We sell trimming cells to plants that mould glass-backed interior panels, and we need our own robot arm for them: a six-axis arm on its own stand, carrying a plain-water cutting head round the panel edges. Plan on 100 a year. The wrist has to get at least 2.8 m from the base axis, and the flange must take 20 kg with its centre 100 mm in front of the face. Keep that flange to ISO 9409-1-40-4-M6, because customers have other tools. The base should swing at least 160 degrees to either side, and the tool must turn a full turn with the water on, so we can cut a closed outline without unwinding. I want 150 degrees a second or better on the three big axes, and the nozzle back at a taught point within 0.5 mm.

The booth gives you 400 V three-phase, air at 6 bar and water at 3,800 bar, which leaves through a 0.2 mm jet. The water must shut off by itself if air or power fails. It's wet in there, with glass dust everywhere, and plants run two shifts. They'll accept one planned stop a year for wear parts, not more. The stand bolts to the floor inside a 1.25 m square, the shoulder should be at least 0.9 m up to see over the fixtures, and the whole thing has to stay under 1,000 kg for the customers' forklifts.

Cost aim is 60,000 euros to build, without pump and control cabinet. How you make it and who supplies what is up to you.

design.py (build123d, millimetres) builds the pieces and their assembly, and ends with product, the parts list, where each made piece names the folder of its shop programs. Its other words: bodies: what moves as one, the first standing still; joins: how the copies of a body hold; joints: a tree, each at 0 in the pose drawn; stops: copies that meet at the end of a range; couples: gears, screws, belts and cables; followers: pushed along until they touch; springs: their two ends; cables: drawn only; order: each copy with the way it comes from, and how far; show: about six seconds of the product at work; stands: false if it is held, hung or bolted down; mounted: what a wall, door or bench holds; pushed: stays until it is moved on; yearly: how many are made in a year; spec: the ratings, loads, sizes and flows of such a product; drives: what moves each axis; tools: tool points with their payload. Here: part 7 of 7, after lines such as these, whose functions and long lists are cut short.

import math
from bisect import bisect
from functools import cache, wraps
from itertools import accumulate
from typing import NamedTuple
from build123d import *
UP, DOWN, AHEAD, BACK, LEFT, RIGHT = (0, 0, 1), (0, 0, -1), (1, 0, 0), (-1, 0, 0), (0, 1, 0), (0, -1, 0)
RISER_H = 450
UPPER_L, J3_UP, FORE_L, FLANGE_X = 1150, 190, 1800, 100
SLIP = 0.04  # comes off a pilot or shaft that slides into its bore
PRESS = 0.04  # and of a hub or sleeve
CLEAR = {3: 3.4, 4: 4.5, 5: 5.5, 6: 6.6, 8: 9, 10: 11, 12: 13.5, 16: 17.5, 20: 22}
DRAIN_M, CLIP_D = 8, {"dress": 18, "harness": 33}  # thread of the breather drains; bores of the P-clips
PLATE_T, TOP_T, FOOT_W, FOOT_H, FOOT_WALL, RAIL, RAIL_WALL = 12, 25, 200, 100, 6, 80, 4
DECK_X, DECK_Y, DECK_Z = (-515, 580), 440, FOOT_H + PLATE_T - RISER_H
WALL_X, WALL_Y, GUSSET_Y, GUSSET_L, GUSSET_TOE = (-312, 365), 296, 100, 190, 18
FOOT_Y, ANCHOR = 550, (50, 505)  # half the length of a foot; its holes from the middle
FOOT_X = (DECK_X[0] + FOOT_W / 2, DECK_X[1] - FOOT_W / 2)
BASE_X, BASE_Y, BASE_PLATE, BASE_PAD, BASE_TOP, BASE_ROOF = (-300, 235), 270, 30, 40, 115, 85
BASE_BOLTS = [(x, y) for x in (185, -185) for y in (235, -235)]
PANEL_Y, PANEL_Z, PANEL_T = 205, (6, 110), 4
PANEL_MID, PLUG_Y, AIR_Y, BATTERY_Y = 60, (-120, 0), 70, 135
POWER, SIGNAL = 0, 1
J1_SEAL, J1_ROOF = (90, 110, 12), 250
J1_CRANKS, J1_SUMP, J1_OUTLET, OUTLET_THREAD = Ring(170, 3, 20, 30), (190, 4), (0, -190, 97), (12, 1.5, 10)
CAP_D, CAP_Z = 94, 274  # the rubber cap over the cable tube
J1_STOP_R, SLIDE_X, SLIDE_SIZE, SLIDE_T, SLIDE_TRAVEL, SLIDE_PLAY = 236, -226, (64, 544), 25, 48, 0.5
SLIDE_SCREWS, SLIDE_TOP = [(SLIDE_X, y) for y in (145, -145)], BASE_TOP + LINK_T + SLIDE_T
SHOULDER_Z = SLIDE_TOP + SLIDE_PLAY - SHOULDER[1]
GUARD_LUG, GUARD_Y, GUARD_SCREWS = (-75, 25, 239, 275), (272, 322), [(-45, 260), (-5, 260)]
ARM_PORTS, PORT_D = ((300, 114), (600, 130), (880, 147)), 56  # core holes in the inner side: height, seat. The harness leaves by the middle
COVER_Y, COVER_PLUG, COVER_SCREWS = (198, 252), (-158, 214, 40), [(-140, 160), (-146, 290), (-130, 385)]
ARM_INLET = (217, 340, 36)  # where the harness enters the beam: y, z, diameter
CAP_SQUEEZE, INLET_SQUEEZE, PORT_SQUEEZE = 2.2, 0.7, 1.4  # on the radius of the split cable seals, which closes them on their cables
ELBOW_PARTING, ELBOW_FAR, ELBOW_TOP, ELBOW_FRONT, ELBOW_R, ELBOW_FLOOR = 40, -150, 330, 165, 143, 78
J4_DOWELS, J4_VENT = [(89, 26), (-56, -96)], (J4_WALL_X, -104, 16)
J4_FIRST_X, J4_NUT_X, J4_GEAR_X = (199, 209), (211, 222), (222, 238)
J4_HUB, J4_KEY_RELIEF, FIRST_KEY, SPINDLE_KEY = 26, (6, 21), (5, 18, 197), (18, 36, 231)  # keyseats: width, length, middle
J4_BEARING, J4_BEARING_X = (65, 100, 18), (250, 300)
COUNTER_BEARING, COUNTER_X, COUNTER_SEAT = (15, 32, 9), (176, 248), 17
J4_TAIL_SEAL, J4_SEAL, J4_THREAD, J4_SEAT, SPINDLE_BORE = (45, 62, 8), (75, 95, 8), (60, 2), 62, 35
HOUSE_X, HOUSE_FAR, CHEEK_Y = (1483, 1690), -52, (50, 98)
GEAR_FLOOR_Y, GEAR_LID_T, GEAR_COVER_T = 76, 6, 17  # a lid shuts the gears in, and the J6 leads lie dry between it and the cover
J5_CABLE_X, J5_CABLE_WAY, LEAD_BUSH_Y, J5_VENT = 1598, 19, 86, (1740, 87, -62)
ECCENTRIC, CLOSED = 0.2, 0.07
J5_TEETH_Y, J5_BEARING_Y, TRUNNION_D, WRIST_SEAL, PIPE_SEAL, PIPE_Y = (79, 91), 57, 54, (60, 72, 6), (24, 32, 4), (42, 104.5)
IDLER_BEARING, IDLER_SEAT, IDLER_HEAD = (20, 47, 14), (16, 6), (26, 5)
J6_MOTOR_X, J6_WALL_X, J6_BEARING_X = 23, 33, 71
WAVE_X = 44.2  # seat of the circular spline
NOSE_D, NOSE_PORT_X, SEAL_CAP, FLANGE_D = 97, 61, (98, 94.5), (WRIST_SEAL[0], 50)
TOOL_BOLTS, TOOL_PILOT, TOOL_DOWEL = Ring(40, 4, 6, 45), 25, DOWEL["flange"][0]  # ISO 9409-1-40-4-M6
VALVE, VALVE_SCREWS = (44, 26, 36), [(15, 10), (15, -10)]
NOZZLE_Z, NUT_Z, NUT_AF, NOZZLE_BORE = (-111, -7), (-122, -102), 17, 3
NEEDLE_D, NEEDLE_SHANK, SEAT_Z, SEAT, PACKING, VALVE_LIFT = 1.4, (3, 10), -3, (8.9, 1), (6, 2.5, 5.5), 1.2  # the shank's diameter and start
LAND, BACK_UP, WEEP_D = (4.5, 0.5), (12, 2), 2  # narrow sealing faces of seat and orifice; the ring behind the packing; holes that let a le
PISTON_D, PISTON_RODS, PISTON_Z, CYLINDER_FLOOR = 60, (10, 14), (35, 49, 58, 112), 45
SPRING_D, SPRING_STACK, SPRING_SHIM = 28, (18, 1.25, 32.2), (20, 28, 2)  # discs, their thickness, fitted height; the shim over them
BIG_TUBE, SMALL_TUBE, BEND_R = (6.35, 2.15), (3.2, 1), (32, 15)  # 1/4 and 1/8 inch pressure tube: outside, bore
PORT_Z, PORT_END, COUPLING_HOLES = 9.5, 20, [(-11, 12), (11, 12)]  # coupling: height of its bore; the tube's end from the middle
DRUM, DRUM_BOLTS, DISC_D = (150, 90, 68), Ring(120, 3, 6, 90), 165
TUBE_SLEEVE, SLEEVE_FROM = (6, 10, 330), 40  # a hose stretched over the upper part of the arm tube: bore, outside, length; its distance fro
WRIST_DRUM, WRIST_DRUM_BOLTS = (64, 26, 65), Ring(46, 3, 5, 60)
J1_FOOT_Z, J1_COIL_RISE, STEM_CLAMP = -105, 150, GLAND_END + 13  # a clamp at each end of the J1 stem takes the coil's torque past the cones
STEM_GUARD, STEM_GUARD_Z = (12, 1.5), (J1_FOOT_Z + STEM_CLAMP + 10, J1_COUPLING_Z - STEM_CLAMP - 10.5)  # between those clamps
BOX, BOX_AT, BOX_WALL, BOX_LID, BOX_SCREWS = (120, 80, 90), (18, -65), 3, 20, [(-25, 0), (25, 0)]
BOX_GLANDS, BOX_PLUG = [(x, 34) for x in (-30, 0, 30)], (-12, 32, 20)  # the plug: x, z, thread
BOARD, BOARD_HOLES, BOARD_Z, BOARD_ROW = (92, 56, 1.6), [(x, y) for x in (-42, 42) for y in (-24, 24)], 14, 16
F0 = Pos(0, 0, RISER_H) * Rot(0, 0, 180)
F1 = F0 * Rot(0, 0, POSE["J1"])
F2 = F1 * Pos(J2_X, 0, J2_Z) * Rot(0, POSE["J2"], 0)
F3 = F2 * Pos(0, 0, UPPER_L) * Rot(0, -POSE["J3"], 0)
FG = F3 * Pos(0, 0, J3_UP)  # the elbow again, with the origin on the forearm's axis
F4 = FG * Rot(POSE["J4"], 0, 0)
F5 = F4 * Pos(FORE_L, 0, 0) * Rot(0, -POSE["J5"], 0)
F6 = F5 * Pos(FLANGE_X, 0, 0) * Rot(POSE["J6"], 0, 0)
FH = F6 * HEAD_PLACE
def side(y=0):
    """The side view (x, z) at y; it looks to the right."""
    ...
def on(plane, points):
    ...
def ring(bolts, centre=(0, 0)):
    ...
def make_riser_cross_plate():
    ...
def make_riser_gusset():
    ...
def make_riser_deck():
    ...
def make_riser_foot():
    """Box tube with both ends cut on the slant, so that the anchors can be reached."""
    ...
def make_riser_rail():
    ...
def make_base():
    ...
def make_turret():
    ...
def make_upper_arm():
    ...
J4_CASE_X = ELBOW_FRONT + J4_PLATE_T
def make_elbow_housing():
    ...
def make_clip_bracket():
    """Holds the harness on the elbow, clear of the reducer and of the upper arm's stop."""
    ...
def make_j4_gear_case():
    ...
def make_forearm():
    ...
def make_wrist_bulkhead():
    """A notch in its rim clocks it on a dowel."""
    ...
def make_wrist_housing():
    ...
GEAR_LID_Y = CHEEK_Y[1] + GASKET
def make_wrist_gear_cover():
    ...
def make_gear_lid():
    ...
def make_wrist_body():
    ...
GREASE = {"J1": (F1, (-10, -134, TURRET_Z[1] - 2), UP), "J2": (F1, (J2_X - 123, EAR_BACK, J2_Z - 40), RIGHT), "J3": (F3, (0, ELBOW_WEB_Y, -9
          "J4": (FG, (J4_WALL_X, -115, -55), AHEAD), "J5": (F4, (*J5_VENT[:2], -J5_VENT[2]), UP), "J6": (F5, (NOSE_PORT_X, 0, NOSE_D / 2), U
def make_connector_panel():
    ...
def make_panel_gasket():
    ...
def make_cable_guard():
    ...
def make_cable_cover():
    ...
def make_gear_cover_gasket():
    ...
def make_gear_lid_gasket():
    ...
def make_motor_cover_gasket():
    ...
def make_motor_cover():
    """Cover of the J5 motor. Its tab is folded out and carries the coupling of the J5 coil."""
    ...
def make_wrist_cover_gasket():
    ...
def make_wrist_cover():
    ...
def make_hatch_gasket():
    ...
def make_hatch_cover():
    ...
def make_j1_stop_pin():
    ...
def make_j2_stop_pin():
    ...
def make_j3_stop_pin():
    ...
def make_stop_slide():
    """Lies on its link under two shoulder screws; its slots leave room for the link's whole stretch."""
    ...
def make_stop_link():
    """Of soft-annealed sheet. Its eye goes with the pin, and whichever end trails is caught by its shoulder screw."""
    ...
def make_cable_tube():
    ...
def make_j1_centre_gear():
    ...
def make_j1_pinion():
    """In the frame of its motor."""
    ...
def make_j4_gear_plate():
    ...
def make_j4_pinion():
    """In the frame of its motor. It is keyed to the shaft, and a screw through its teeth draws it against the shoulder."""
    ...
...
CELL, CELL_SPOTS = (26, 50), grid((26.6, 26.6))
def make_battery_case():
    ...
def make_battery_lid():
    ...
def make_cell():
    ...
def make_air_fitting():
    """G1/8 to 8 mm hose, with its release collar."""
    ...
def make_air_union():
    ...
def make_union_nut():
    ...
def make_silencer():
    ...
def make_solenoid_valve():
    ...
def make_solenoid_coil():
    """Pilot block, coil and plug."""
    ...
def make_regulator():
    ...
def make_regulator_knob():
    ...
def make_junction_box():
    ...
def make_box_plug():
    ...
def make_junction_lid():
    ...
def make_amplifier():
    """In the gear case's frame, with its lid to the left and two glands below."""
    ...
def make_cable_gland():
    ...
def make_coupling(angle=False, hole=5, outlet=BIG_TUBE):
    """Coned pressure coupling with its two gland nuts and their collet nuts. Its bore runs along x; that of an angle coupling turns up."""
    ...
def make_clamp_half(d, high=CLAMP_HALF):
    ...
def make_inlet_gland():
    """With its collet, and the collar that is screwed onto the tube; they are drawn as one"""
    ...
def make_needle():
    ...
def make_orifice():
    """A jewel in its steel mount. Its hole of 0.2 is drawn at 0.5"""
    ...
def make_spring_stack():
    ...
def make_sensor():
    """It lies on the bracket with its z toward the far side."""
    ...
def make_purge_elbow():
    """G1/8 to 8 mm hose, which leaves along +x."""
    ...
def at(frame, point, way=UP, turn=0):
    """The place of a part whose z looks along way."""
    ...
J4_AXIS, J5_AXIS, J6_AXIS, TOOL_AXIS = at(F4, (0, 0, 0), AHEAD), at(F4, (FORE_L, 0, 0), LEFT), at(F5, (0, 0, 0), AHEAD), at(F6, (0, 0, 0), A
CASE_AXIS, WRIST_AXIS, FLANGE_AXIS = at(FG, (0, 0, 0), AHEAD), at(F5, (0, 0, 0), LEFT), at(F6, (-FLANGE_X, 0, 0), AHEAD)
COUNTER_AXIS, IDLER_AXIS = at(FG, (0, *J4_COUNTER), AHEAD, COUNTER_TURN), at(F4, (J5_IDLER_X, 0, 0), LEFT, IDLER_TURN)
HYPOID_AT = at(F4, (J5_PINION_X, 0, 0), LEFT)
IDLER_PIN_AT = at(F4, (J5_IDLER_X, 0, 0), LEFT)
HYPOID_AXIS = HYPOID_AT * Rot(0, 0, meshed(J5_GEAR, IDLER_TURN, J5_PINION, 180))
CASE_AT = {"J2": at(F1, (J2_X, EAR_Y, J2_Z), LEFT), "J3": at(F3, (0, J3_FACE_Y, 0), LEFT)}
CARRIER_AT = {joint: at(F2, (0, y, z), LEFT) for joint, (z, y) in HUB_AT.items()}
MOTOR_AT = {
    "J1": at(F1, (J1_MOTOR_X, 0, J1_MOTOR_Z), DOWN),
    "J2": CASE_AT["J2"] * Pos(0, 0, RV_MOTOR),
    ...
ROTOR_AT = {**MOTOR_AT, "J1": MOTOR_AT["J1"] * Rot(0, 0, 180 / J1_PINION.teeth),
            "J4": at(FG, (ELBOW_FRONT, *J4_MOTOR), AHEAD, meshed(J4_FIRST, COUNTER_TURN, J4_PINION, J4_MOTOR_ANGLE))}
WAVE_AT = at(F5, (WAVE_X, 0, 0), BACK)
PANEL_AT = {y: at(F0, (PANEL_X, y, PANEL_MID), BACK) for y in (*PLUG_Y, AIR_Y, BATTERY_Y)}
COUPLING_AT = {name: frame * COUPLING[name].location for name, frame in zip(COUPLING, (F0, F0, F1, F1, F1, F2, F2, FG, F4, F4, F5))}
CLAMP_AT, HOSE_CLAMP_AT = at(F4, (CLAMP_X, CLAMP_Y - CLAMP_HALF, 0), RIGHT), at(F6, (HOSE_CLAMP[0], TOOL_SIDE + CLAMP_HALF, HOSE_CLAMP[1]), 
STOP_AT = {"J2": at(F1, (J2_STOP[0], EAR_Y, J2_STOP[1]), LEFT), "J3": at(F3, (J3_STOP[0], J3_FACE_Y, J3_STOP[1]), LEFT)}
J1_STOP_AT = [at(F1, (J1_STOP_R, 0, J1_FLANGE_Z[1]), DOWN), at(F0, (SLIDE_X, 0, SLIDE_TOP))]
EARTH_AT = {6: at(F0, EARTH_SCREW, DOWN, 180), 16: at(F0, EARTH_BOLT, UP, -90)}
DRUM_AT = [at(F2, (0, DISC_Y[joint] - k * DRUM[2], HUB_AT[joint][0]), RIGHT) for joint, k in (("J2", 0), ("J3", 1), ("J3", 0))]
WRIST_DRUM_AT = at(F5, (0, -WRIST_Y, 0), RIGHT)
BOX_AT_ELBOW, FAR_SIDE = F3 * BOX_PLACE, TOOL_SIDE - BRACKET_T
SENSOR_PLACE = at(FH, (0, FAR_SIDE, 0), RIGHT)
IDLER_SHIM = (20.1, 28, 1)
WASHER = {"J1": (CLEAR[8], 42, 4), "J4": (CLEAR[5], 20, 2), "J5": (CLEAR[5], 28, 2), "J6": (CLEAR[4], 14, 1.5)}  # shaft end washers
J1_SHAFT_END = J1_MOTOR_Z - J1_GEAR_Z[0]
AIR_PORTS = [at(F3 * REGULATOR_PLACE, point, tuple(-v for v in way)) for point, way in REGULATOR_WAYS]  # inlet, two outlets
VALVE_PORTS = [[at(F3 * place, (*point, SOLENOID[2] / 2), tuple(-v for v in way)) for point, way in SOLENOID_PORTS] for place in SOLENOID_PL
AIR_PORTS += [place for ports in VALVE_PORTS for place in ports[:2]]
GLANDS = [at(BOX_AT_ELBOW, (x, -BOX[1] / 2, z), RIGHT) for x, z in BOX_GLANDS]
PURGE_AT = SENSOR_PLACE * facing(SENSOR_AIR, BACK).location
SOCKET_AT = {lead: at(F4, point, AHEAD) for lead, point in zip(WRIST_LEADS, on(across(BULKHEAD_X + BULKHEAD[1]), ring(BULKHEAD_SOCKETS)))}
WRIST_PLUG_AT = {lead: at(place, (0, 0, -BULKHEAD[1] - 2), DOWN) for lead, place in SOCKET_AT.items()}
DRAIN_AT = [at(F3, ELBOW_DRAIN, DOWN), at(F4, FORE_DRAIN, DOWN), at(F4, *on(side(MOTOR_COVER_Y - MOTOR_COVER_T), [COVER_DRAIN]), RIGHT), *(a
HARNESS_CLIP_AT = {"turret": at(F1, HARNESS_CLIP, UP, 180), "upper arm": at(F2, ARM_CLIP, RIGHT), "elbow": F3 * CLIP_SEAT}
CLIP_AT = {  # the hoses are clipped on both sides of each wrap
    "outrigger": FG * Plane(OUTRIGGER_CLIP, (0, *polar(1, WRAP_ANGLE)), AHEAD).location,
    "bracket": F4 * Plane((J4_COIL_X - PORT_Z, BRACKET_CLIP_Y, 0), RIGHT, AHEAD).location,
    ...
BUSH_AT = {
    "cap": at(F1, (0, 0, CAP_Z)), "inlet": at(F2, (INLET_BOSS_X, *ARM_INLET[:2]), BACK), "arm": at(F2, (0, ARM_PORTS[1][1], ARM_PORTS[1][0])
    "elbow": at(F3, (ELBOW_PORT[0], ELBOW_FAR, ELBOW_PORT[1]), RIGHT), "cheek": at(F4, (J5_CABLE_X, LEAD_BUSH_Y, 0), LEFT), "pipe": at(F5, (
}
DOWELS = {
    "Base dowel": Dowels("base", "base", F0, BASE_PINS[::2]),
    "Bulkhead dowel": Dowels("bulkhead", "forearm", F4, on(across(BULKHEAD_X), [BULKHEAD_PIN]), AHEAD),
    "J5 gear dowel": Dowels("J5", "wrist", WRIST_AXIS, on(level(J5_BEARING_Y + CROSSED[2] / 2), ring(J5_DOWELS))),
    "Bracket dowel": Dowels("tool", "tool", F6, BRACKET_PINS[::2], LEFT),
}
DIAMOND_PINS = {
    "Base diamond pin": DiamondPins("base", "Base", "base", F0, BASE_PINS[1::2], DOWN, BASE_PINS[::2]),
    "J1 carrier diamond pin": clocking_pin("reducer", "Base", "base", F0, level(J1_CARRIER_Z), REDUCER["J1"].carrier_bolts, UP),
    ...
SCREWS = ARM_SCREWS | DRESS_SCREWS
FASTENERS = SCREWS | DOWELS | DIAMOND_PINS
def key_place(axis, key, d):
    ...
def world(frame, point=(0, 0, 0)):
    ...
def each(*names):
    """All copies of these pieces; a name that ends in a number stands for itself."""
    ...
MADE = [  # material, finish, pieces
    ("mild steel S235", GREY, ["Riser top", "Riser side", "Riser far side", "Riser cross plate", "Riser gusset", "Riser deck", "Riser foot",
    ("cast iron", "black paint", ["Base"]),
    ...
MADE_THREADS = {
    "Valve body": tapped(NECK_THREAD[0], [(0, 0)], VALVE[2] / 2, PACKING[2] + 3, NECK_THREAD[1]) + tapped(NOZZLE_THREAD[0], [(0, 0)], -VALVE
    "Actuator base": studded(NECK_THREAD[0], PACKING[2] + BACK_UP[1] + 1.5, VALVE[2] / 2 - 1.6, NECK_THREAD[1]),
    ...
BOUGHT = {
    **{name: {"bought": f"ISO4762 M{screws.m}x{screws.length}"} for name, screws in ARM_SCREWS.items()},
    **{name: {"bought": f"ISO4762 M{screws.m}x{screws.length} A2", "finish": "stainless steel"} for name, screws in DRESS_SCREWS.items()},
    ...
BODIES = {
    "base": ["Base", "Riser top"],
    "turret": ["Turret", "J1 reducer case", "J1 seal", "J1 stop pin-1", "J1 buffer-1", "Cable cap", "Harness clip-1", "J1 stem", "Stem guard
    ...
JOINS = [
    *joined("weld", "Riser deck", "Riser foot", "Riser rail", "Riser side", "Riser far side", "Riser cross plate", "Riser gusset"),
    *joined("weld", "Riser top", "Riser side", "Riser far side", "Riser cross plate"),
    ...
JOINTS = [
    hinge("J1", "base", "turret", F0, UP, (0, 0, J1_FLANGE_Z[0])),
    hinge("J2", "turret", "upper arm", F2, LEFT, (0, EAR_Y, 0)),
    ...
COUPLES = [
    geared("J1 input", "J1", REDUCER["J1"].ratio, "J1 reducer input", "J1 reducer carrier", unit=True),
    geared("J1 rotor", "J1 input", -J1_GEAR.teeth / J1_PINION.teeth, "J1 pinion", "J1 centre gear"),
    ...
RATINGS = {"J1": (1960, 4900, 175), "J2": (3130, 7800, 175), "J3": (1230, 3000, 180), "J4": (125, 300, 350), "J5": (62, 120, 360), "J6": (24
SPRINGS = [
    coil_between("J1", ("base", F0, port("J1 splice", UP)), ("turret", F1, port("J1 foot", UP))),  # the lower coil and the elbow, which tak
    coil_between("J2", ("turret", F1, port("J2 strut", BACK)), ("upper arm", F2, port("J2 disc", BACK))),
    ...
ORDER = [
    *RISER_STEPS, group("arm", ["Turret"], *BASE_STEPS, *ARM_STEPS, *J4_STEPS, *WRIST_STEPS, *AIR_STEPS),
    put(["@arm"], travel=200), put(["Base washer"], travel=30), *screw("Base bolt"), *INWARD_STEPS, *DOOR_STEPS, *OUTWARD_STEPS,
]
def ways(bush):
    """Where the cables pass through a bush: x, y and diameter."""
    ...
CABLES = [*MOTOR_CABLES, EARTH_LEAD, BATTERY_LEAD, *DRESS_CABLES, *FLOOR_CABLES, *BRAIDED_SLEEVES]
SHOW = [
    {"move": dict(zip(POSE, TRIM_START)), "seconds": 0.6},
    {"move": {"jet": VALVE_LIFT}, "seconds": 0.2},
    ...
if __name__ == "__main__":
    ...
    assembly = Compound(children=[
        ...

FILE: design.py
        *[F0 * Pos(x, 0) * make_riser_cross_plate() for x in (WALL_X[0], WALL_X[1] - PLATE_T)],  # Riser cross plate
        *[F0 * Pos(x, y) * Rot(0, 0, 180 * (x < 0)) * make_riser_gusset() for x in WALL_X for y in (GUSSET_Y, -GUSSET_Y)],  # Riser gusset
        F0 * make_riser_deck(),  # Riser deck-1
        *[F0 * Pos(x, 0, FOOT_H / 2 - RISER_H) * make_riser_foot() for x in FOOT_X],  # Riser foot
        *[F0 * Pos(DECK_X[0] + FOOT_W, y, DECK_Z - PLATE_T - RAIL / 2) * make_riser_rail() for y in (DECK_Y - RAIL / 2, RAIL / 2 - DECK_Y)],  # Riser rail
        *[F0 * Pos(x + ANCHOR[0], y, FOOT_WALL - RISER_H) * make_anchor() for x in FOOT_X for y in (ANCHOR[1], -ANCHOR[1])],  # Anchor
        EARTH_AT[16] * make_earth_lug(16),  # Riser earth lug-1
        F0 * make_base(),  # Base-1
        EARTH_AT[6] * make_earth_lug(6),  # Base earth lug-1
        *[F0 * Pos(x, y, BASE_PAD) * make_washer(21, 37, 3) for x, y in BASE_BOLTS],  # Base washer
        F0 * make_panel_gasket(),  # Panel gasket-1
        F0 * make_connector_panel(),  # Connector panel-1
        PANEL_AT[PLUG_Y[POWER]] * make_connector_housing(POWER),  # Power connector housing-1
        PANEL_AT[PLUG_Y[POWER]] * make_connector_hood(POWER),  # Power connector hood-1
        PANEL_AT[PLUG_Y[SIGNAL]] * make_connector_housing(SIGNAL),  # Connector housing-1
        PANEL_AT[PLUG_Y[SIGNAL]] * make_connector_hood(SIGNAL),  # Connector hood-1
        PANEL_AT[AIR_Y] * make_air_union(),  # Air inlet union-1
        PANEL_AT[AIR_Y] * Pos(0, 0, -PANEL_T - 2.5) * make_union_nut(),  # Air inlet nut-1
        PANEL_AT[BATTERY_Y] * make_battery_case(),  # Battery case-1
        PANEL_AT[BATTERY_Y] * make_battery_lid(),  # Battery lid-1
        *[PANEL_AT[BATTERY_Y] * Pos(x, y, 4 - CELL[1]) * make_cell() for x, y in CELL_SPOTS],  # Cell
        at(F0, J1_OUTLET, RIGHT) * make_outlet_plug(),  # J1 outlet plug-1
        F0 * make_stop_link(),  # Stop link-1
        F0 * make_stop_slide(),  # Stop slide-1
        *[F0 * Pos(x, y, SHOULDER_Z) * make_shoulder_screw() for x, y in SLIDE_SCREWS],  # Shoulder screw
        *[place * make_j1_stop_pin() for place in J1_STOP_AT],  # J1 stop pin
        *[place * make_buffer("J1") for place in J1_STOP_AT],  # J1 buffer
        F0 * make_cable_tube(),  # Cable tube-1
        F0 * make_j1_carrier(),  # J1 reducer carrier-1
        F1 * make_j1_case(),  # J1 reducer case-1
        F1 * make_j1_input(),  # J1 reducer input-1
        F1 * make_j1_centre_gear(),  # J1 centre gear-1
        ROTOR_AT["J1"] * make_j1_pinion(),  # J1 pinion-1
        ROTOR_AT["J1"] * Pos(0, 0, J1_SHAFT_END) * make_washer(*WASHER["J1"]),  # J1 pinion washer-1
        at(F1, (0, 0, J1_ROOF + J1_SEAL[2]), DOWN) * make_shaft_seal(J1_SEAL),  # J1 seal-1
        F1 * make_turret(),  # Turret-1
        F1 * make_cable_guard(),  # Cable guard-1
        *[at(F1, point, LEFT) * make_sleeve() for point in on(side(GUARD_Y[0]), GUARD_SCREWS)],  # Guard sleeve
        STOP_AT["J2"] * make_j2_stop_pin(),  # J2 stop pin-1
        STOP_AT["J2"] * make_buffer("J2"),  # J2 buffer-1
        MOTOR_AT["J1"] * make_stator("J1"),  # J1 stator-1
        ROTOR_AT["J1"] * make_rotor("J1"),  # J1 rotor-1
        MOTOR_AT["J1"] * make_brake("J1"),  # J1 brake-1
        MOTOR_AT["J1"] * make_encoder("J1"),  # J1 encoder-1
        MOTOR_AT["J2"] * make_stator("J2"),  # J2 stator-1
        ROTOR_AT["J2"] * make_rotor("J2"),  # J2 rotor-1
        MOTOR_AT["J2"] * make_brake("J2"),  # J2 brake-1
        MOTOR_AT["J2"] * make_encoder("J2"),  # J2 encoder-1
        MOTOR_AT["J3"] * make_stator("J3"),  # J3 stator-1
        ROTOR_AT["J3"] * make_rotor("J3"),  # J3 rotor-1
        MOTOR_AT["J3"] * make_brake("J3"),  # J3 brake-1
        MOTOR_AT["J3"] * make_encoder("J3"),  # J3 encoder-1
        MOTOR_AT["J4"] * make_stator("J4"),  # J4 stator-1
        ROTOR_AT["J4"] * make_rotor("J4"),  # J4 rotor-1
        MOTOR_AT["J4"] * make_brake("J4"),  # J4 brake-1
        MOTOR_AT["J4"] * make_encoder("J4"),  # J4 encoder-1
        MOTOR_AT["J5"] * make_stator("J5"),  # J5 stator-1
        ROTOR_AT["J5"] * make_rotor("J5"),  # J5 rotor-1
        MOTOR_AT["J5"] * make_brake("J5"),  # J5 brake-1
        MOTOR_AT["J5"] * make_encoder("J5"),  # J5 encoder-1
        MOTOR_AT["J6"] * make_stator("J6"),  # J6 stator-1
        ROTOR_AT["J6"] * make_rotor("J6"),  # J6 rotor-1
        MOTOR_AT["J6"] * make_brake("J6"),  # J6 brake-1
        MOTOR_AT["J6"] * make_encoder("J6"),  # J6 encoder-1
        *[MOTOR_AT[joint] * plug_place(joint, POWER) * make_plug(40) for joint in ("J1", "J2")],  # Power plug
        MOTOR_AT["J3"] * plug_place("J3", POWER) * make_plug(23),  # J3 power plug-1
        *[MOTOR_AT[joint] * plug_place(joint, SIGNAL) * make_plug(17) for joint in BIG_MOTORS],  # Encoder plug
        *[MOTOR_AT[joint] * plug_place(joint, POWER) * make_flat_plug(POWER) for joint in SMALL_MOTORS],  # Flat power plug
        *[MOTOR_AT[joint] * plug_place(joint, SIGNAL) * make_flat_plug(SIGNAL) for joint in SMALL_MOTORS],  # Flat encoder plug
        CASE_AT["J2"] * make_cycloid_case("J2"),  # J2 reducer case-1
        CARRIER_AT["J2"] * make_cycloid_carrier("J2"),  # J2 reducer carrier-1
        CASE_AT["J2"] * make_cycloid_input("J2"),  # J2 reducer input-1
        F2 * make_upper_arm(),  # Upper arm-1
        F2 * make_cable_cover(),  # Cable cover-1
        *[at(F2, point, LEFT) * make_sleeve() for point in on(side(COVER_Y[0]), COVER_SCREWS)],  # Cover sleeve
        at(F2, (COVER_PLUG[0], COVER_Y[1], COVER_PLUG[1]), LEFT) * make_bung(COVER_PLUG[2] - 6, 6),  # Cover plug-1
        *[at(F2, (0, y, z), RIGHT) * make_bung(PORT_D, 7) for z, y in ARM_PORTS[::2]],  # Core plug
        BUSH_AT["cap"] * make_bung(CAP_D, 9, (*ways("cap"), (0, 0, STEM_GUARD[0] - 0.25)), 0, CAP_SQUEEZE),  # Cable cap-1
        BUSH_AT["inlet"] * make_bung(ARM_INLET[2], 13, ways("inlet"), 0, INLET_SQUEEZE),  # Inlet bush-1
        BUSH_AT["arm"] * make_bung(PORT_D, 7, ways("arm"), 3, PORT_SQUEEZE),  # Grommet-1
        BUSH_AT["elbow"] * make_bung(PORT_D, 7, ways("elbow"), 3, PORT_SQUEEZE),  # Elbow grommet-1
        *[BUSH_AT[name] * make_bung(J5_CABLE_WAY, 8, ways("cheek"), 0, PRESS) for name in ("cheek", "pipe")],  # Lead bush
        *[place * make_clip(CLIP_D["harness"]) for place in HARNESS_CLIP_AT.values()],  # Harness clip
        F3 * make_clip_bracket(),  # Clip bracket-1
        *[place * make_clip(CLIP_D["dress"]) for place in CLIP_AT.values()],  # Dress clip
        *[place * make_drain() for place in DRAIN_AT],  # Drain
        CASE_AT["J3"] * make_cycloid_case("J3"),  # J3 reducer case-1
        CARRIER_AT["J3"] * make_cycloid_carrier("J3"),  # J3 reducer carrier-1
        CASE_AT["J3"] * make_cycloid_input("J3"),  # J3 reducer input-1
        F3 * make_elbow_housing(),  # Elbow housing-1
        F3 * make_hatch_gasket(),  # Hatch gasket-1
        F3 * make_hatch_cover(),  # Hatch cover-1
        STOP_AT["J3"] * make_j3_stop_pin(),  # J3 stop pin-1
        STOP_AT["J3"] * make_buffer("J3"),  # J3 buffer-1
        *[at(*inlet) * make_grease_nipple() for inlet in GREASE.values()],  # Grease nipple
        FG * make_j4_gear_plate(),  # J4 gear plate-1
        CASE_AXIS * Pos(*J4_DOWELS[0], ELBOW_FRONT - 10) * make_dowel(8, 40),  # Gear case dowel-1
        FG * make_j4_gear_case(),  # J4 gear case-1
        ROTOR_AT["J4"] * make_j4_pinion(),  # J4 pinion-1
        COUNTER_AXIS * make_j4_countershaft(),  # J4 countershaft-1
        COUNTER_AXIS * make_j4_first_gear(),  # J4 first gear-1
        key_place(COUNTER_AXIS, FIRST_KEY, COUNTER_SEAT) * make_key(*FIRST_KEY[:2]),  # First gear key-1
        *[COUNTER_AXIS * Pos(0, 0, x) * make_inner_ring(COUNTER_BEARING) for x in COUNTER_X],  # Countershaft bearing inner ring
        *[COUNTER_AXIS * Pos(0, 0, x) * make_outer_ring(COUNTER_BEARING) for x in COUNTER_X],  # Countershaft bearing outer ring
        COUNTER_AXIS * Pos(0, 0, COUNTER_X[0] - WASHER["J4"][2]) * make_washer(*WASHER["J4"]),  # Countershaft washer-1
        J4_AXIS * make_j4_spindle(),  # J4 spindle-1
        J4_AXIS * make_j4_gear(),  # J4 gear-1
        key_place(J4_AXIS, SPINDLE_KEY, J4_SEAT) * make_key(*SPINDLE_KEY[:2], True),  # Spindle key-1
        at(F4, (J4_NUT_X[1], 0, 0), BACK) * make_lock_nut(),  # Spindle lock nut-1
        *[J4_AXIS * Pos(0, 0, x) * make_inner_ring(J4_BEARING) for x in J4_BEARING_X],  # J4 bearing inner ring
        *[CASE_AXIS * Pos(0, 0, x) * make_outer_ring(J4_BEARING) for x in J4_BEARING_X],  # J4 bearing outer ring
        J4_AXIS * make_j4_inner_spacer(),  # J4 inner spacer-1
        CASE_AXIS * make_j4_outer_spacer(),  # J4 outer spacer-1
        FG * make_j4_shim(),  # J4 shim-1
        CASE_AXIS * make_j4_retainer(),  # J4 retainer-1
        at(FG, (RETAINER_X, 0, 0), BACK) * make_shaft_seal(J4_SEAL),  # J4 seal-1
        at(FG, (J4_CASE_X - J4_TAIL_SEAL[2], 0, 0), AHEAD) * make_shaft_seal(J4_TAIL_SEAL),  # J4 tail seal-1
        F4 * make_forearm(),  # Forearm-1
        F4 * make_wrist_bulkhead(),  # Wrist bulkhead-1
        SOCKET_AT["J5 power"] * make_wrist_socket("J5 power"),  # Wrist J5 power socket-1
        WRIST_PLUG_AT["J5 power"] * make_wrist_plug("J5 power"),  # Wrist J5 power plug-1
        SOCKET_AT["J6 power"] * make_wrist_socket("J6 power"),  # Wrist J6 power socket-1
        WRIST_PLUG_AT["J6 power"] * make_wrist_plug("J6 power"),  # Wrist J6 power plug-1
        SOCKET_AT["J5 encoder"] * make_wrist_socket("J5 encoder"),  # Wrist J5 encoder socket-1
        WRIST_PLUG_AT["J5 encoder"] * make_wrist_plug("J5 encoder"),  # Wrist J5 encoder plug-1
        SOCKET_AT["J6 encoder"] * make_wrist_socket("J6 encoder"),  # Wrist J6 encoder socket-1
        WRIST_PLUG_AT["J6 encoder"] * make_wrist_plug("J6 encoder"),  # Wrist J6 encoder plug-1
        F4 * make_wrist_housing(),  # Wrist housing-1
        F4 * make_gear_lid_gasket(),  # Gear lid gasket-1
        F4 * make_gear_lid(),  # Gear lid-1
        at(J5_AXIS, (0, 0, GEAR_LID_Y + PIPE_SEAL[2]), DOWN) * make_shaft_seal(PIPE_SEAL),  # Pipe seal-1
        F4 * make_gear_cover_gasket(),  # Gear cover gasket-1
        F4 * make_wrist_gear_cover(),  # Wrist gear cover-1
        F4 * make_motor_cover_gasket(),  # Motor cover gasket-1
        F4 * make_motor_cover(),  # Motor cover-1
        HYPOID_AT * make_hypoid_case(),  # J5 gearbox case-1
        HYPOID_AT * Pos(0, ECCENTRIC) * make_eccentric_bush(),  # Eccentric bush-1
        HYPOID_AXIS * make_hypoid_shaft(),  # J5 gearbox shaft-1
        HYPOID_AXIS * make_j5_pinion(),  # J5 pinion-1
        HYPOID_AXIS * Pos(0, 0, J5_TEETH_Y[1]) * make_washer(*WASHER["J5"]),  # J5 pinion washer-1
        IDLER_AXIS * make_j5_idler(),  # J5 idler-1
        IDLER_PIN_AT * make_idler_pin(),  # Idler pin-1
        IDLER_AXIS * Pos(0, 0, IDLER_Y) * make_inner_ring(IDLER_BEARING),  # Idler bearing inner ring-1
        IDLER_AXIS * Pos(0, 0, IDLER_Y) * make_outer_ring(IDLER_BEARING),  # Idler bearing outer ring-1
        IDLER_PIN_AT * Pos(0, 0, GEAR_FLOOR_Y) * make_washer(*IDLER_SHIM),  # Idler washer-1
        WRIST_AXIS * make_j5_gear(),  # J5 gear-1
        WRIST_AXIS * make_wear_sleeve(),  # Wear sleeve-1
        WRIST_AXIS * make_cable_pipe(),  # Cable pipe-1
        J5_AXIS * Pos(0, 0, J5_BEARING_Y) * make_crossed_ring(True),  # Wrist bearing outer ring-1
        WRIST_AXIS * Pos(0, 0, J5_BEARING_Y) * make_crossed_ring(False),  # Wrist bearing inner ring-1
        J5_AXIS * Pos(0, 0, CHEEK_Y[0] + 0.5) * make_shaft_seal(WRIST_SEAL),  # J5 seal-1
        F5 * make_wrist_body(),  # Wrist body-1
        F5 * make_wrist_cover_gasket(),  # Wrist cover gasket-1
        F5 * make_wrist_cover(),  # Wrist cover-1
        J6_AXIS * make_wrist_nose(),  # Wrist nose-1
        J6_AXIS * make_seal_cap(),  # Seal cap-1
        at(J6_AXIS, (0, 0, SEAL_CAP[1] - 0.5), DOWN) * make_shaft_seal(WRIST_SEAL),  # J6 seal-1
        WAVE_AT * make_circular_spline(),  # J6 circular spline-1
        at(F6, (WAVE_X - FLANGE_X, 0, 0), BACK) * make_flexspline(),  # J6 flexspline-1
        WAVE_AT * make_wave_generator(),  # J6 wave generator-1
        J6_AXIS * Pos(0, 0, WAVE_X) * make_washer(*WASHER["J6"]),  # Wave generator washer-1
        J6_AXIS * Pos(0, 0, J6_BEARING_X) * make_crossed_ring(True),  # Wrist bearing outer ring-2
        FLANGE_AXIS * Pos(0, 0, J6_BEARING_X) * make_crossed_ring(False),  # Wrist bearing inner ring-2
        FLANGE_AXIS * make_tool_flange(),  # Tool flange-1
        TOOL_AXIS * make_tool_adapter(),  # Tool adapter-1
        TOOL_AXIS * make_tool_stem(),  # Tool stem-1
        F6 * make_tool_bracket(),  # Tool bracket-1
        *[HOSE_CLAMP_AT * Rot(flip, 0, 0) * make_clamp_half(8) for flip in (180, 0)],  # Hose clamp half
        FH * make_head_clamp(),  # Head clamp-1
        FH * make_valve_body(),  # Valve body-1
        FH * make_valve_seat(),  # Valve seat-1
        FH * Pos(0, 0, PACKING[1]) * make_washer(NEEDLE_D, PACKING[0], PACKING[2] - PACKING[1]),  # Needle packing-1
        FH * Pos(0, 0, PACKING[2]) * make_washer(NEEDLE_D + SLIP, *BACK_UP),  # Back-up ring-1
        at(FH, (-VALVE[0] / 2, 0, 0), BACK) * make_inlet_gland(),  # Inlet gland-1
        FH * make_nozzle_tube(),  # Nozzle tube-1
        FH * make_orifice(),  # Orifice-1
        FH * make_nozzle_nut(),  # Nozzle nut-1
        FH * make_actuator_base(),  # Actuator base-1
        FH * make_actuator_bell(),  # Actuator bell-1
        FH * make_piston(),  # Piston-1
        FH * make_needle(),  # Needle-1
        FH * Pos(0, 0, PISTON_Z[2]) * make_spring_stack(),  # Disc spring stack-1
        FH * Pos(0, 0, SPRING_TOP) * make_washer(*SPRING_SHIM),  # Spring shim-1
        *[FH * Pos(0, 0, z) * make_o_ring(PISTON_D - 5, 3) for z in BIG_RING_Z],  # Piston O-ring
        FH * Pos(0, 0, SMALL_RING_Z) * make_o_ring(PISTON_RODS[0] - 2.5, 1.5),  # Rod O-ring-1
        SENSOR_PLACE * make_sensor(),  # Laser sensor-1
        PURGE_AT * make_purge_elbow(),  # Purge elbow-1
        FG * make_amplifier(),  # Sensor amplifier-1
        F3 * make_valve_plate(),  # Valve plate-1
        BOX_AT_ELBOW * make_junction_box(),  # Junction box-1
        BOX_AT_ELBOW * make_junction_lid(),  # Junction box lid-1
        at(BOX_AT_ELBOW, (BOX_PLUG[0], BOX[1] / 2, BOX_PLUG[1]), LEFT) * make_box_plug(),  # Box plug-1
        BOX_AT_ELBOW * Pos(0, 0, BOARD_Z) * make_interface_board(),  # Interface board-1
        *[place * make_cable_gland() for place in GLANDS],  # Cable gland
        F3 * REGULATOR_PLACE * make_regulator(),  # Regulator-1
        F3 * REGULATOR_PLACE * make_regulator_knob(),  # Regulator knob-1
        *[F3 * place * make_solenoid_valve() for place in SOLENOID_PLACES],  # Air valve
        *[F3 * place * make_solenoid_coil() for place in SOLENOID_PLACES],  # Air valve coil
        *[ports[2] * make_silencer() for ports in VALVE_PORTS],  # Silencer
        *[place * make_air_fitting() for place in (*AIR_PORTS, FH * Pos(0, 0, PISTON_Z[3]))],  # Air fitting
        F1 * make_j1_bracket(),  # J1 coupling bracket-1
        F1 * make_j1_yoke(),  # J1 yoke-1
        *[COUPLING_AT[name] * Pos(STEM_CLAMP, 0, PORT_Z) * Rot(flip, 0, 0) * make_clamp_half(BIG_TUBE[0], PORT_Z) for name in ("J1", "J1 foot") for flip in (180, 0)],  # Stem clamp half
        F1 * make_strut(),  # Strut-1
        F2 * make_j2_drum_plate(),  # J2 drum plate-1
        F2 * make_j2_disc(),  # J2 disc-1
        F2 * Pos(0, 0, UPPER_L) * make_j3_drum_plate(),  # J3 drum plate-1
        F2 * Pos(0, 0, UPPER_L) * make_j3_disc(),  # J3 disc-1
        *[place * make_drum() for place in DRUM_AT],  # Drum
        *[place * Pos(x, y) * make_drum_sleeve() for place in DRUM_AT for x, y in ring(DRUM_BOLTS)],  # Drum sleeve
        FG * make_outrigger(),  # Outrigger-1
        F4 * make_forearm_bracket(),  # Forearm bracket-1
        *[CLAMP_AT * Rot(flip, 0, 0) * make_clamp_half(BIG_TUBE[0]) for flip in (180, 0)],  # Tube clamp half
        WRIST_DRUM_AT * make_wrist_drum(),  # Wrist drum-1
        *[WRIST_DRUM_AT * Pos(x, y) * make_wrist_drum_sleeve() for x, y in ring(WRIST_DRUM_BOLTS)],  # Wrist drum sleeve
        F5 * make_coil_arm(),  # Coil arm-1

        *[COUPLING_AT[name] * make_coupling(hole=CLEAR[5]) for name in ("inlet", "J2 disc")],  # Plain coupling
        *[COUPLING_AT[name] * make_coupling() for name in ("J2 strut", "J3 disc", "J5 tab")],  # Tapped coupling
        *[COUPLING_AT[name] * make_coupling(angle=True) for name in ("J1", "outrigger", "forearm", "J1 foot")],  # Angle coupling
        COUPLING_AT["J1 splice"] * make_coupling(angle=True, hole=CLEAR[5]),  # Splice elbow-1
        COUPLING_AT["J5 arm"] * make_coupling(hole=CLEAR[5], outlet=SMALL_TUBE),  # Reducing coupling-1
        F0 * make_j1_lower_coil(),  # J1 lower coil-1
        F0 * make_j1_coil(),  # J1 coil-1
        F1 * make_j1_stem(),  # J1 stem-1
        F1 * make_stem_guard(),  # Stem guard-1
        F1 * make_turret_tube(),  # Turret tube-1
        F1 * make_j2_coil(),  # J2 coil-1
        F2 * make_arm_tube(),  # Arm tube-1
        at(F2, port("J3 disc", beyond=SLEEVE_FROM), DOWN) * make_washer(*TUBE_SLEEVE),  # Tube sleeve-1
        F2 * make_j3_coil(),  # J3 coil-1
        FG * make_j4_coil(),  # J4 coil-1
        F4 * make_forearm_tube(),  # Forearm tube-1
        F4 * make_j5_coil(),  # J5 coil-1
        F6 * make_j6_coil(),  # J6 coil-1
        *SCREWS["Base bolt"].copies(),  # Base bolt
        *SCREWS["Earth bolt"].copies(),  # Earth bolt
        *SCREWS["Earth screw"].copies(),  # Earth screw
        *SCREWS["Panel screw"].copies(),  # Panel screw
        *SCREWS["Connector screw"].copies(),  # Connector screw
        *SCREWS["Battery screw"].copies(),  # Battery screw
        *SCREWS["Cable tube screw"].copies(),  # Cable tube screw
        *SCREWS["J1 carrier screw"].copies(),  # J1 carrier screw
        *SCREWS["J1 case screw"].copies(),  # J1 case screw
        *SCREWS["J1 gear screw"].copies(),  # J1 gear screw
        *SCREWS["J1 pinion screw"].copies(),  # J1 pinion screw
        *SCREWS["J4 pinion screw"].copies(),  # J4 pinion screw
        *SCREWS["Countershaft screw"].copies(),  # Countershaft screw
        *SCREWS["J1 motor screw"].copies(),  # J1 motor screw
        *SCREWS["J2 motor screw"].copies(),  # J2 motor screw
        *SCREWS["J3 motor screw"].copies(),  # J3 motor screw
        *SCREWS["J4 motor screw"].copies(),  # J4 motor screw
        *SCREWS["J2 case screw"].copies(),  # J2 case screw
        *SCREWS["J3 case screw"].copies(),  # J3 case screw
        *SCREWS["J2 carrier screw"].copies(),  # J2 carrier screw
        *SCREWS["J3 carrier screw"].copies(),  # J3 carrier screw
        *SCREWS["J2 draw screw"].copies(),  # J2 draw screw
        *SCREWS["J3 draw screw"].copies(),  # J3 draw screw
        *SCREWS["Vent screw"].copies(),  # Vent screw
        *SCREWS["J1 vent screw"].copies(),  # J1 vent screw
        *SCREWS["J4 vent screw"].copies(),  # J4 vent screw
        *SCREWS["Hatch screw"].copies(),  # Hatch screw
        *SCREWS["Guard screw"].copies(),  # Guard screw
        *SCREWS["Cable cover screw"].copies(),  # Cable cover screw
        *SCREWS["Gear case screw"].copies(),  # Gear case screw
        *SCREWS["Amplifier screw"].copies(),  # Amplifier screw
        *SCREWS["Retainer screw"].copies(),  # Retainer screw
        *SCREWS["Outrigger screw"].copies(),  # Outrigger screw
        *SCREWS["Forearm screw"].copies(),  # Forearm screw
        *SCREWS["Wrist unit screw"].copies(),  # Wrist unit screw
        *SCREWS["Gearbox screw"].copies(),  # Gearbox screw
        *SCREWS["J5 pinion screw"].copies(),  # J5 pinion screw
        *SCREWS["Idler screw"].copies(),  # Idler screw
        *SCREWS["J5 bearing screw"].copies(),  # J5 bearing screw
        *SCREWS["J5 gear screw"].copies(),  # J5 gear screw
        *SCREWS["Gear cover screw"].copies(),  # Gear cover screw
        *SCREWS["Motor cover screw"].copies(),  # Motor cover screw
        *SCREWS["J6 motor screw"].copies(),  # J6 motor screw
        *SCREWS["Wave generator screw"].copies(),  # Wave generator screw
        *SCREWS["Circular spline screw"].copies(),  # Circular spline screw
        *SCREWS["Flexspline screw"].copies(),  # Flexspline screw
        *SCREWS["Flange screw"].copies(),  # Flange screw
        *SCREWS["Nose screw"].copies(),  # Nose screw
        *SCREWS["Wrist cover screw"].copies(),  # Wrist cover screw
        *SCREWS["Adapter screw"].copies(),  # Adapter screw
        *SCREWS["Stem screw"].copies(),  # Stem screw
        *SCREWS["Tool bracket screw"].copies(),  # Tool bracket screw
        *SCREWS["Valve body screw"].copies(),  # Valve body screw
        *SCREWS["Actuator screw"].copies(),  # Actuator screw
        *SCREWS["Sensor screw"].copies(),  # Sensor screw
        *SCREWS["Hose clamp screw"].copies(),  # Hose clamp screw
        *SCREWS["Valve plate screw"].copies(),  # Valve plate screw
        *SCREWS["Box screw"].copies(),  # Box screw
        *SCREWS["Board screw"].copies(),  # Board screw
        *SCREWS["Regulator screw"].copies(),  # Regulator screw
        *SCREWS["Air valve screw"].copies(),  # Air valve screw
        *SCREWS["J1 bracket screw"].copies(),  # J1 bracket screw
        *SCREWS["Strut screw"].copies(),  # Strut screw
        *SCREWS["J2 drum plate screw"].copies(),  # J2 drum plate screw
        *SCREWS["J3 drum plate screw"].copies(),  # J3 drum plate screw
        *SCREWS["J2 drum screw"].copies(),  # J2 drum screw
        *SCREWS["J3 drum screw"].copies(),  # J3 drum screw
        *SCREWS["Wrist drum screw"].copies(),  # Wrist drum screw
        *SCREWS["Forearm bracket screw"].copies(),  # Forearm bracket screw
        *SCREWS["Tube clamp screw"].copies(),  # Tube clamp screw
        *SCREWS["Inlet coupling screw"].copies(),  # Inlet coupling screw
        *SCREWS["J1 coupling screw"].copies(),  # J1 coupling screw
        *SCREWS["Strut coupling screw"].copies(),  # Strut coupling screw
        *SCREWS["J2 coupling screw"].copies(),  # J2 coupling screw
        *SCREWS["J3 coupling screw"].copies(),  # J3 coupling screw
        *SCREWS["Outrigger coupling screw"].copies(),  # Outrigger coupling screw
        *SCREWS["Forearm coupling screw"].copies(),  # Forearm coupling screw
        *SCREWS["J5 coupling screw"].copies(),  # J5 coupling screw
        *SCREWS["Wrist coupling screw"].copies(),  # Wrist coupling screw
        *SCREWS["J5 vent screw"].copies(),  # J5 vent screw
        *SCREWS["J6 vent screw"].copies(),  # J6 vent screw
        *SCREWS["Harness clip screw"].copies(),  # Harness clip screw
        *SCREWS["Arm clip screw"].copies(),  # Arm clip screw
        *SCREWS["Elbow clip screw"].copies(),  # Elbow clip screw
        *SCREWS["Clip bracket screw"].copies(),  # Clip bracket screw
        *SCREWS["Outrigger clip screw"].copies(),  # Outrigger clip screw
        *SCREWS["Bracket clip screw"].copies(),  # Bracket clip screw
        *SCREWS["Cover clip screw"].copies(),  # Cover clip screw
        *SCREWS["Wrist clip screw"].copies(),  # Wrist clip screw
        *SCREWS["J1 clamp screw"].copies(),  # J1 clamp screw
        *SCREWS["J1 foot clamp screw"].copies(),  # J1 foot clamp screw
        *SCREWS["Foot coupling screw"].copies(),  # Foot coupling screw
        *DOWELS["Base dowel"].copies(),  # Base dowel
        *DIAMOND_PINS["Base diamond pin"].copies(),  # Base diamond pin
        *DIAMOND_PINS["J1 carrier diamond pin"].copies(),  # J1 carrier diamond pin
        *DIAMOND_PINS["J1 case diamond pin"].copies(),  # J1 case diamond pin
        *DIAMOND_PINS["J2 case diamond pin"].copies(),  # J2 case diamond pin
        *DIAMOND_PINS["J3 case diamond pin"].copies(),  # J3 case diamond pin
        *DIAMOND_PINS["J2 carrier diamond pin"].copies(),  # J2 carrier diamond pin
        *DIAMOND_PINS["J3 carrier diamond pin"].copies(),  # J3 carrier diamond pin
        *DIAMOND_PINS["Elbow diamond pin"].copies(),  # Elbow diamond pin
        *DIAMOND_PINS["Gear case diamond pin"].copies(),  # Gear case diamond pin
        *DIAMOND_PINS["Forearm diamond pin"].copies(),  # Forearm diamond pin
        *DIAMOND_PINS["Wrist unit diamond pin"].copies(),  # Wrist unit diamond pin
        *DOWELS["Bulkhead dowel"].copies(),  # Bulkhead dowel
        *DOWELS["J5 gear dowel"].copies(),  # J5 gear dowel
        *DIAMOND_PINS["Flange diamond pin"].copies(),  # Flange diamond pin
        *DIAMOND_PINS["Stem diamond pin"].copies(),  # Stem diamond pin
        *DOWELS["Bracket dowel"].copies(),  # Bracket dowel
        *DIAMOND_PINS["Bracket diamond pin"].copies(),  # Bracket diamond pin
    ])

product = {
    "name": "Waterjet trimming robot arm",
    "yearly": 100,
    "pieces": {
        **{name: {"folder": name.lower().replace(" ", "_"), "material": material, "finish": finish, **({"threads": MADE_THREADS[name]} if name in MADE_THREADS else {})}
           for material, finish, names in MADE for name in names},
        **BOUGHT,
    },
    "bodies": {body: each(*names, *(name for name, fasteners in FASTENERS.items() if fasteners.body == body)) for body, names in BODIES.items()},
    "joins": JOINS,
    "joints": JOINTS,
    "couples": COUPLES,
    "stops": [{"joint": "jet", "at": 0, "between": each("Needle", "Valve seat")}, {"joint": "jet", "at": VALVE_LIFT, "between": each("Piston", "Actuator bell")},
              *({"joint": "J1 stop", "at": end, "between": each("Stop link", f"Shoulder screw-{k + 1}")} for k, end in enumerate((-SLIDE_TRAVEL, SLIDE_TRAVEL)))],
    "followers": [{"joint": "J1 stop", "between": each("J1 buffer-2", "J1 buffer-1"), "pushed": True}],
    "springs": SPRINGS,
    "drives": [{"joint": joint, "by": each(f"{joint} stator", f"{joint} rotor"), "rated": rated, "peak": peak, "speed": speed, "brake": True} for joint, (rated, peak, speed) in RATINGS.items()],
    "tools": [{"on": "Tool flange-1", "at": world(F6), "payload_kg": 20}],
    # Supply, all from the cabinet, which holds the breakers, and whose stop circuit drops servo power, brakes and the jet valve together:
    #   400 V three-phase from six servo amplifiers, rated and for a second (J1 15 and 33 A, J2 20 and 50, J3 8 and 21, J4 1.7 and 4, J5 1.3 and 2.5, J6 0.8 and 1.9):
    #     power connector (70 A contacts for J2, 40 A for J1 and J3, 16 A for the rest), one power cable to each stator, those of J5 and J6 through the wrist's sockets.
    #     With 1.5 N m an ampere, J1 to J3 make 330 to 360 V of their own at full speed (3920, 3760 and 3630 rpm)
    #   earth: from the power connector to the base's earth screw and, as a core of each power cable, to each motor; the riser has a strap of its own
    #   24 V 6 A from the brake outputs: signal connector, then two cores in each power cable
    #   5 V 1 A and the serial lines of the six encoders, with 6 V from the four fused cells: signal connector, one cable to each encoder
    #   24 V 1 A, two outputs (that of the jet switches both poles) and one input for the tool: signal connector, tool cable to the interface board, from there to the two air valves, and through its amplifier to the laser sensor
    "cables": CABLES,
    "order": ORDER,
    "show": SHOW,
    "stands": False,
    "mounted": each("Riser foot", "Anchor"),
    "spec": {
        "grams": 885000,
        "volts": 400, "watts": 2500,  # the mean draw at work; the motors are rated 14 kW together
        "mates": [["Tool flange-1", f"PCD {TOOL_BOLTS.pcd}"]],
        "loads": [{"on": "Tool flange-1", "newtons": 200, "way": [0, 0, -1], "at": world(F6, (100, 0, 0))}],
        "flows": [{"of": "water", "bar": 3800, "in": world(F0, port("inlet", BACK)), "out": world(FH, (0, 0, NUT_Z[0] + 1)), "open": {"jet": VALVE_LIFT}, "shut": {"jet": 0}, "bore": 0.2}],
    },
}
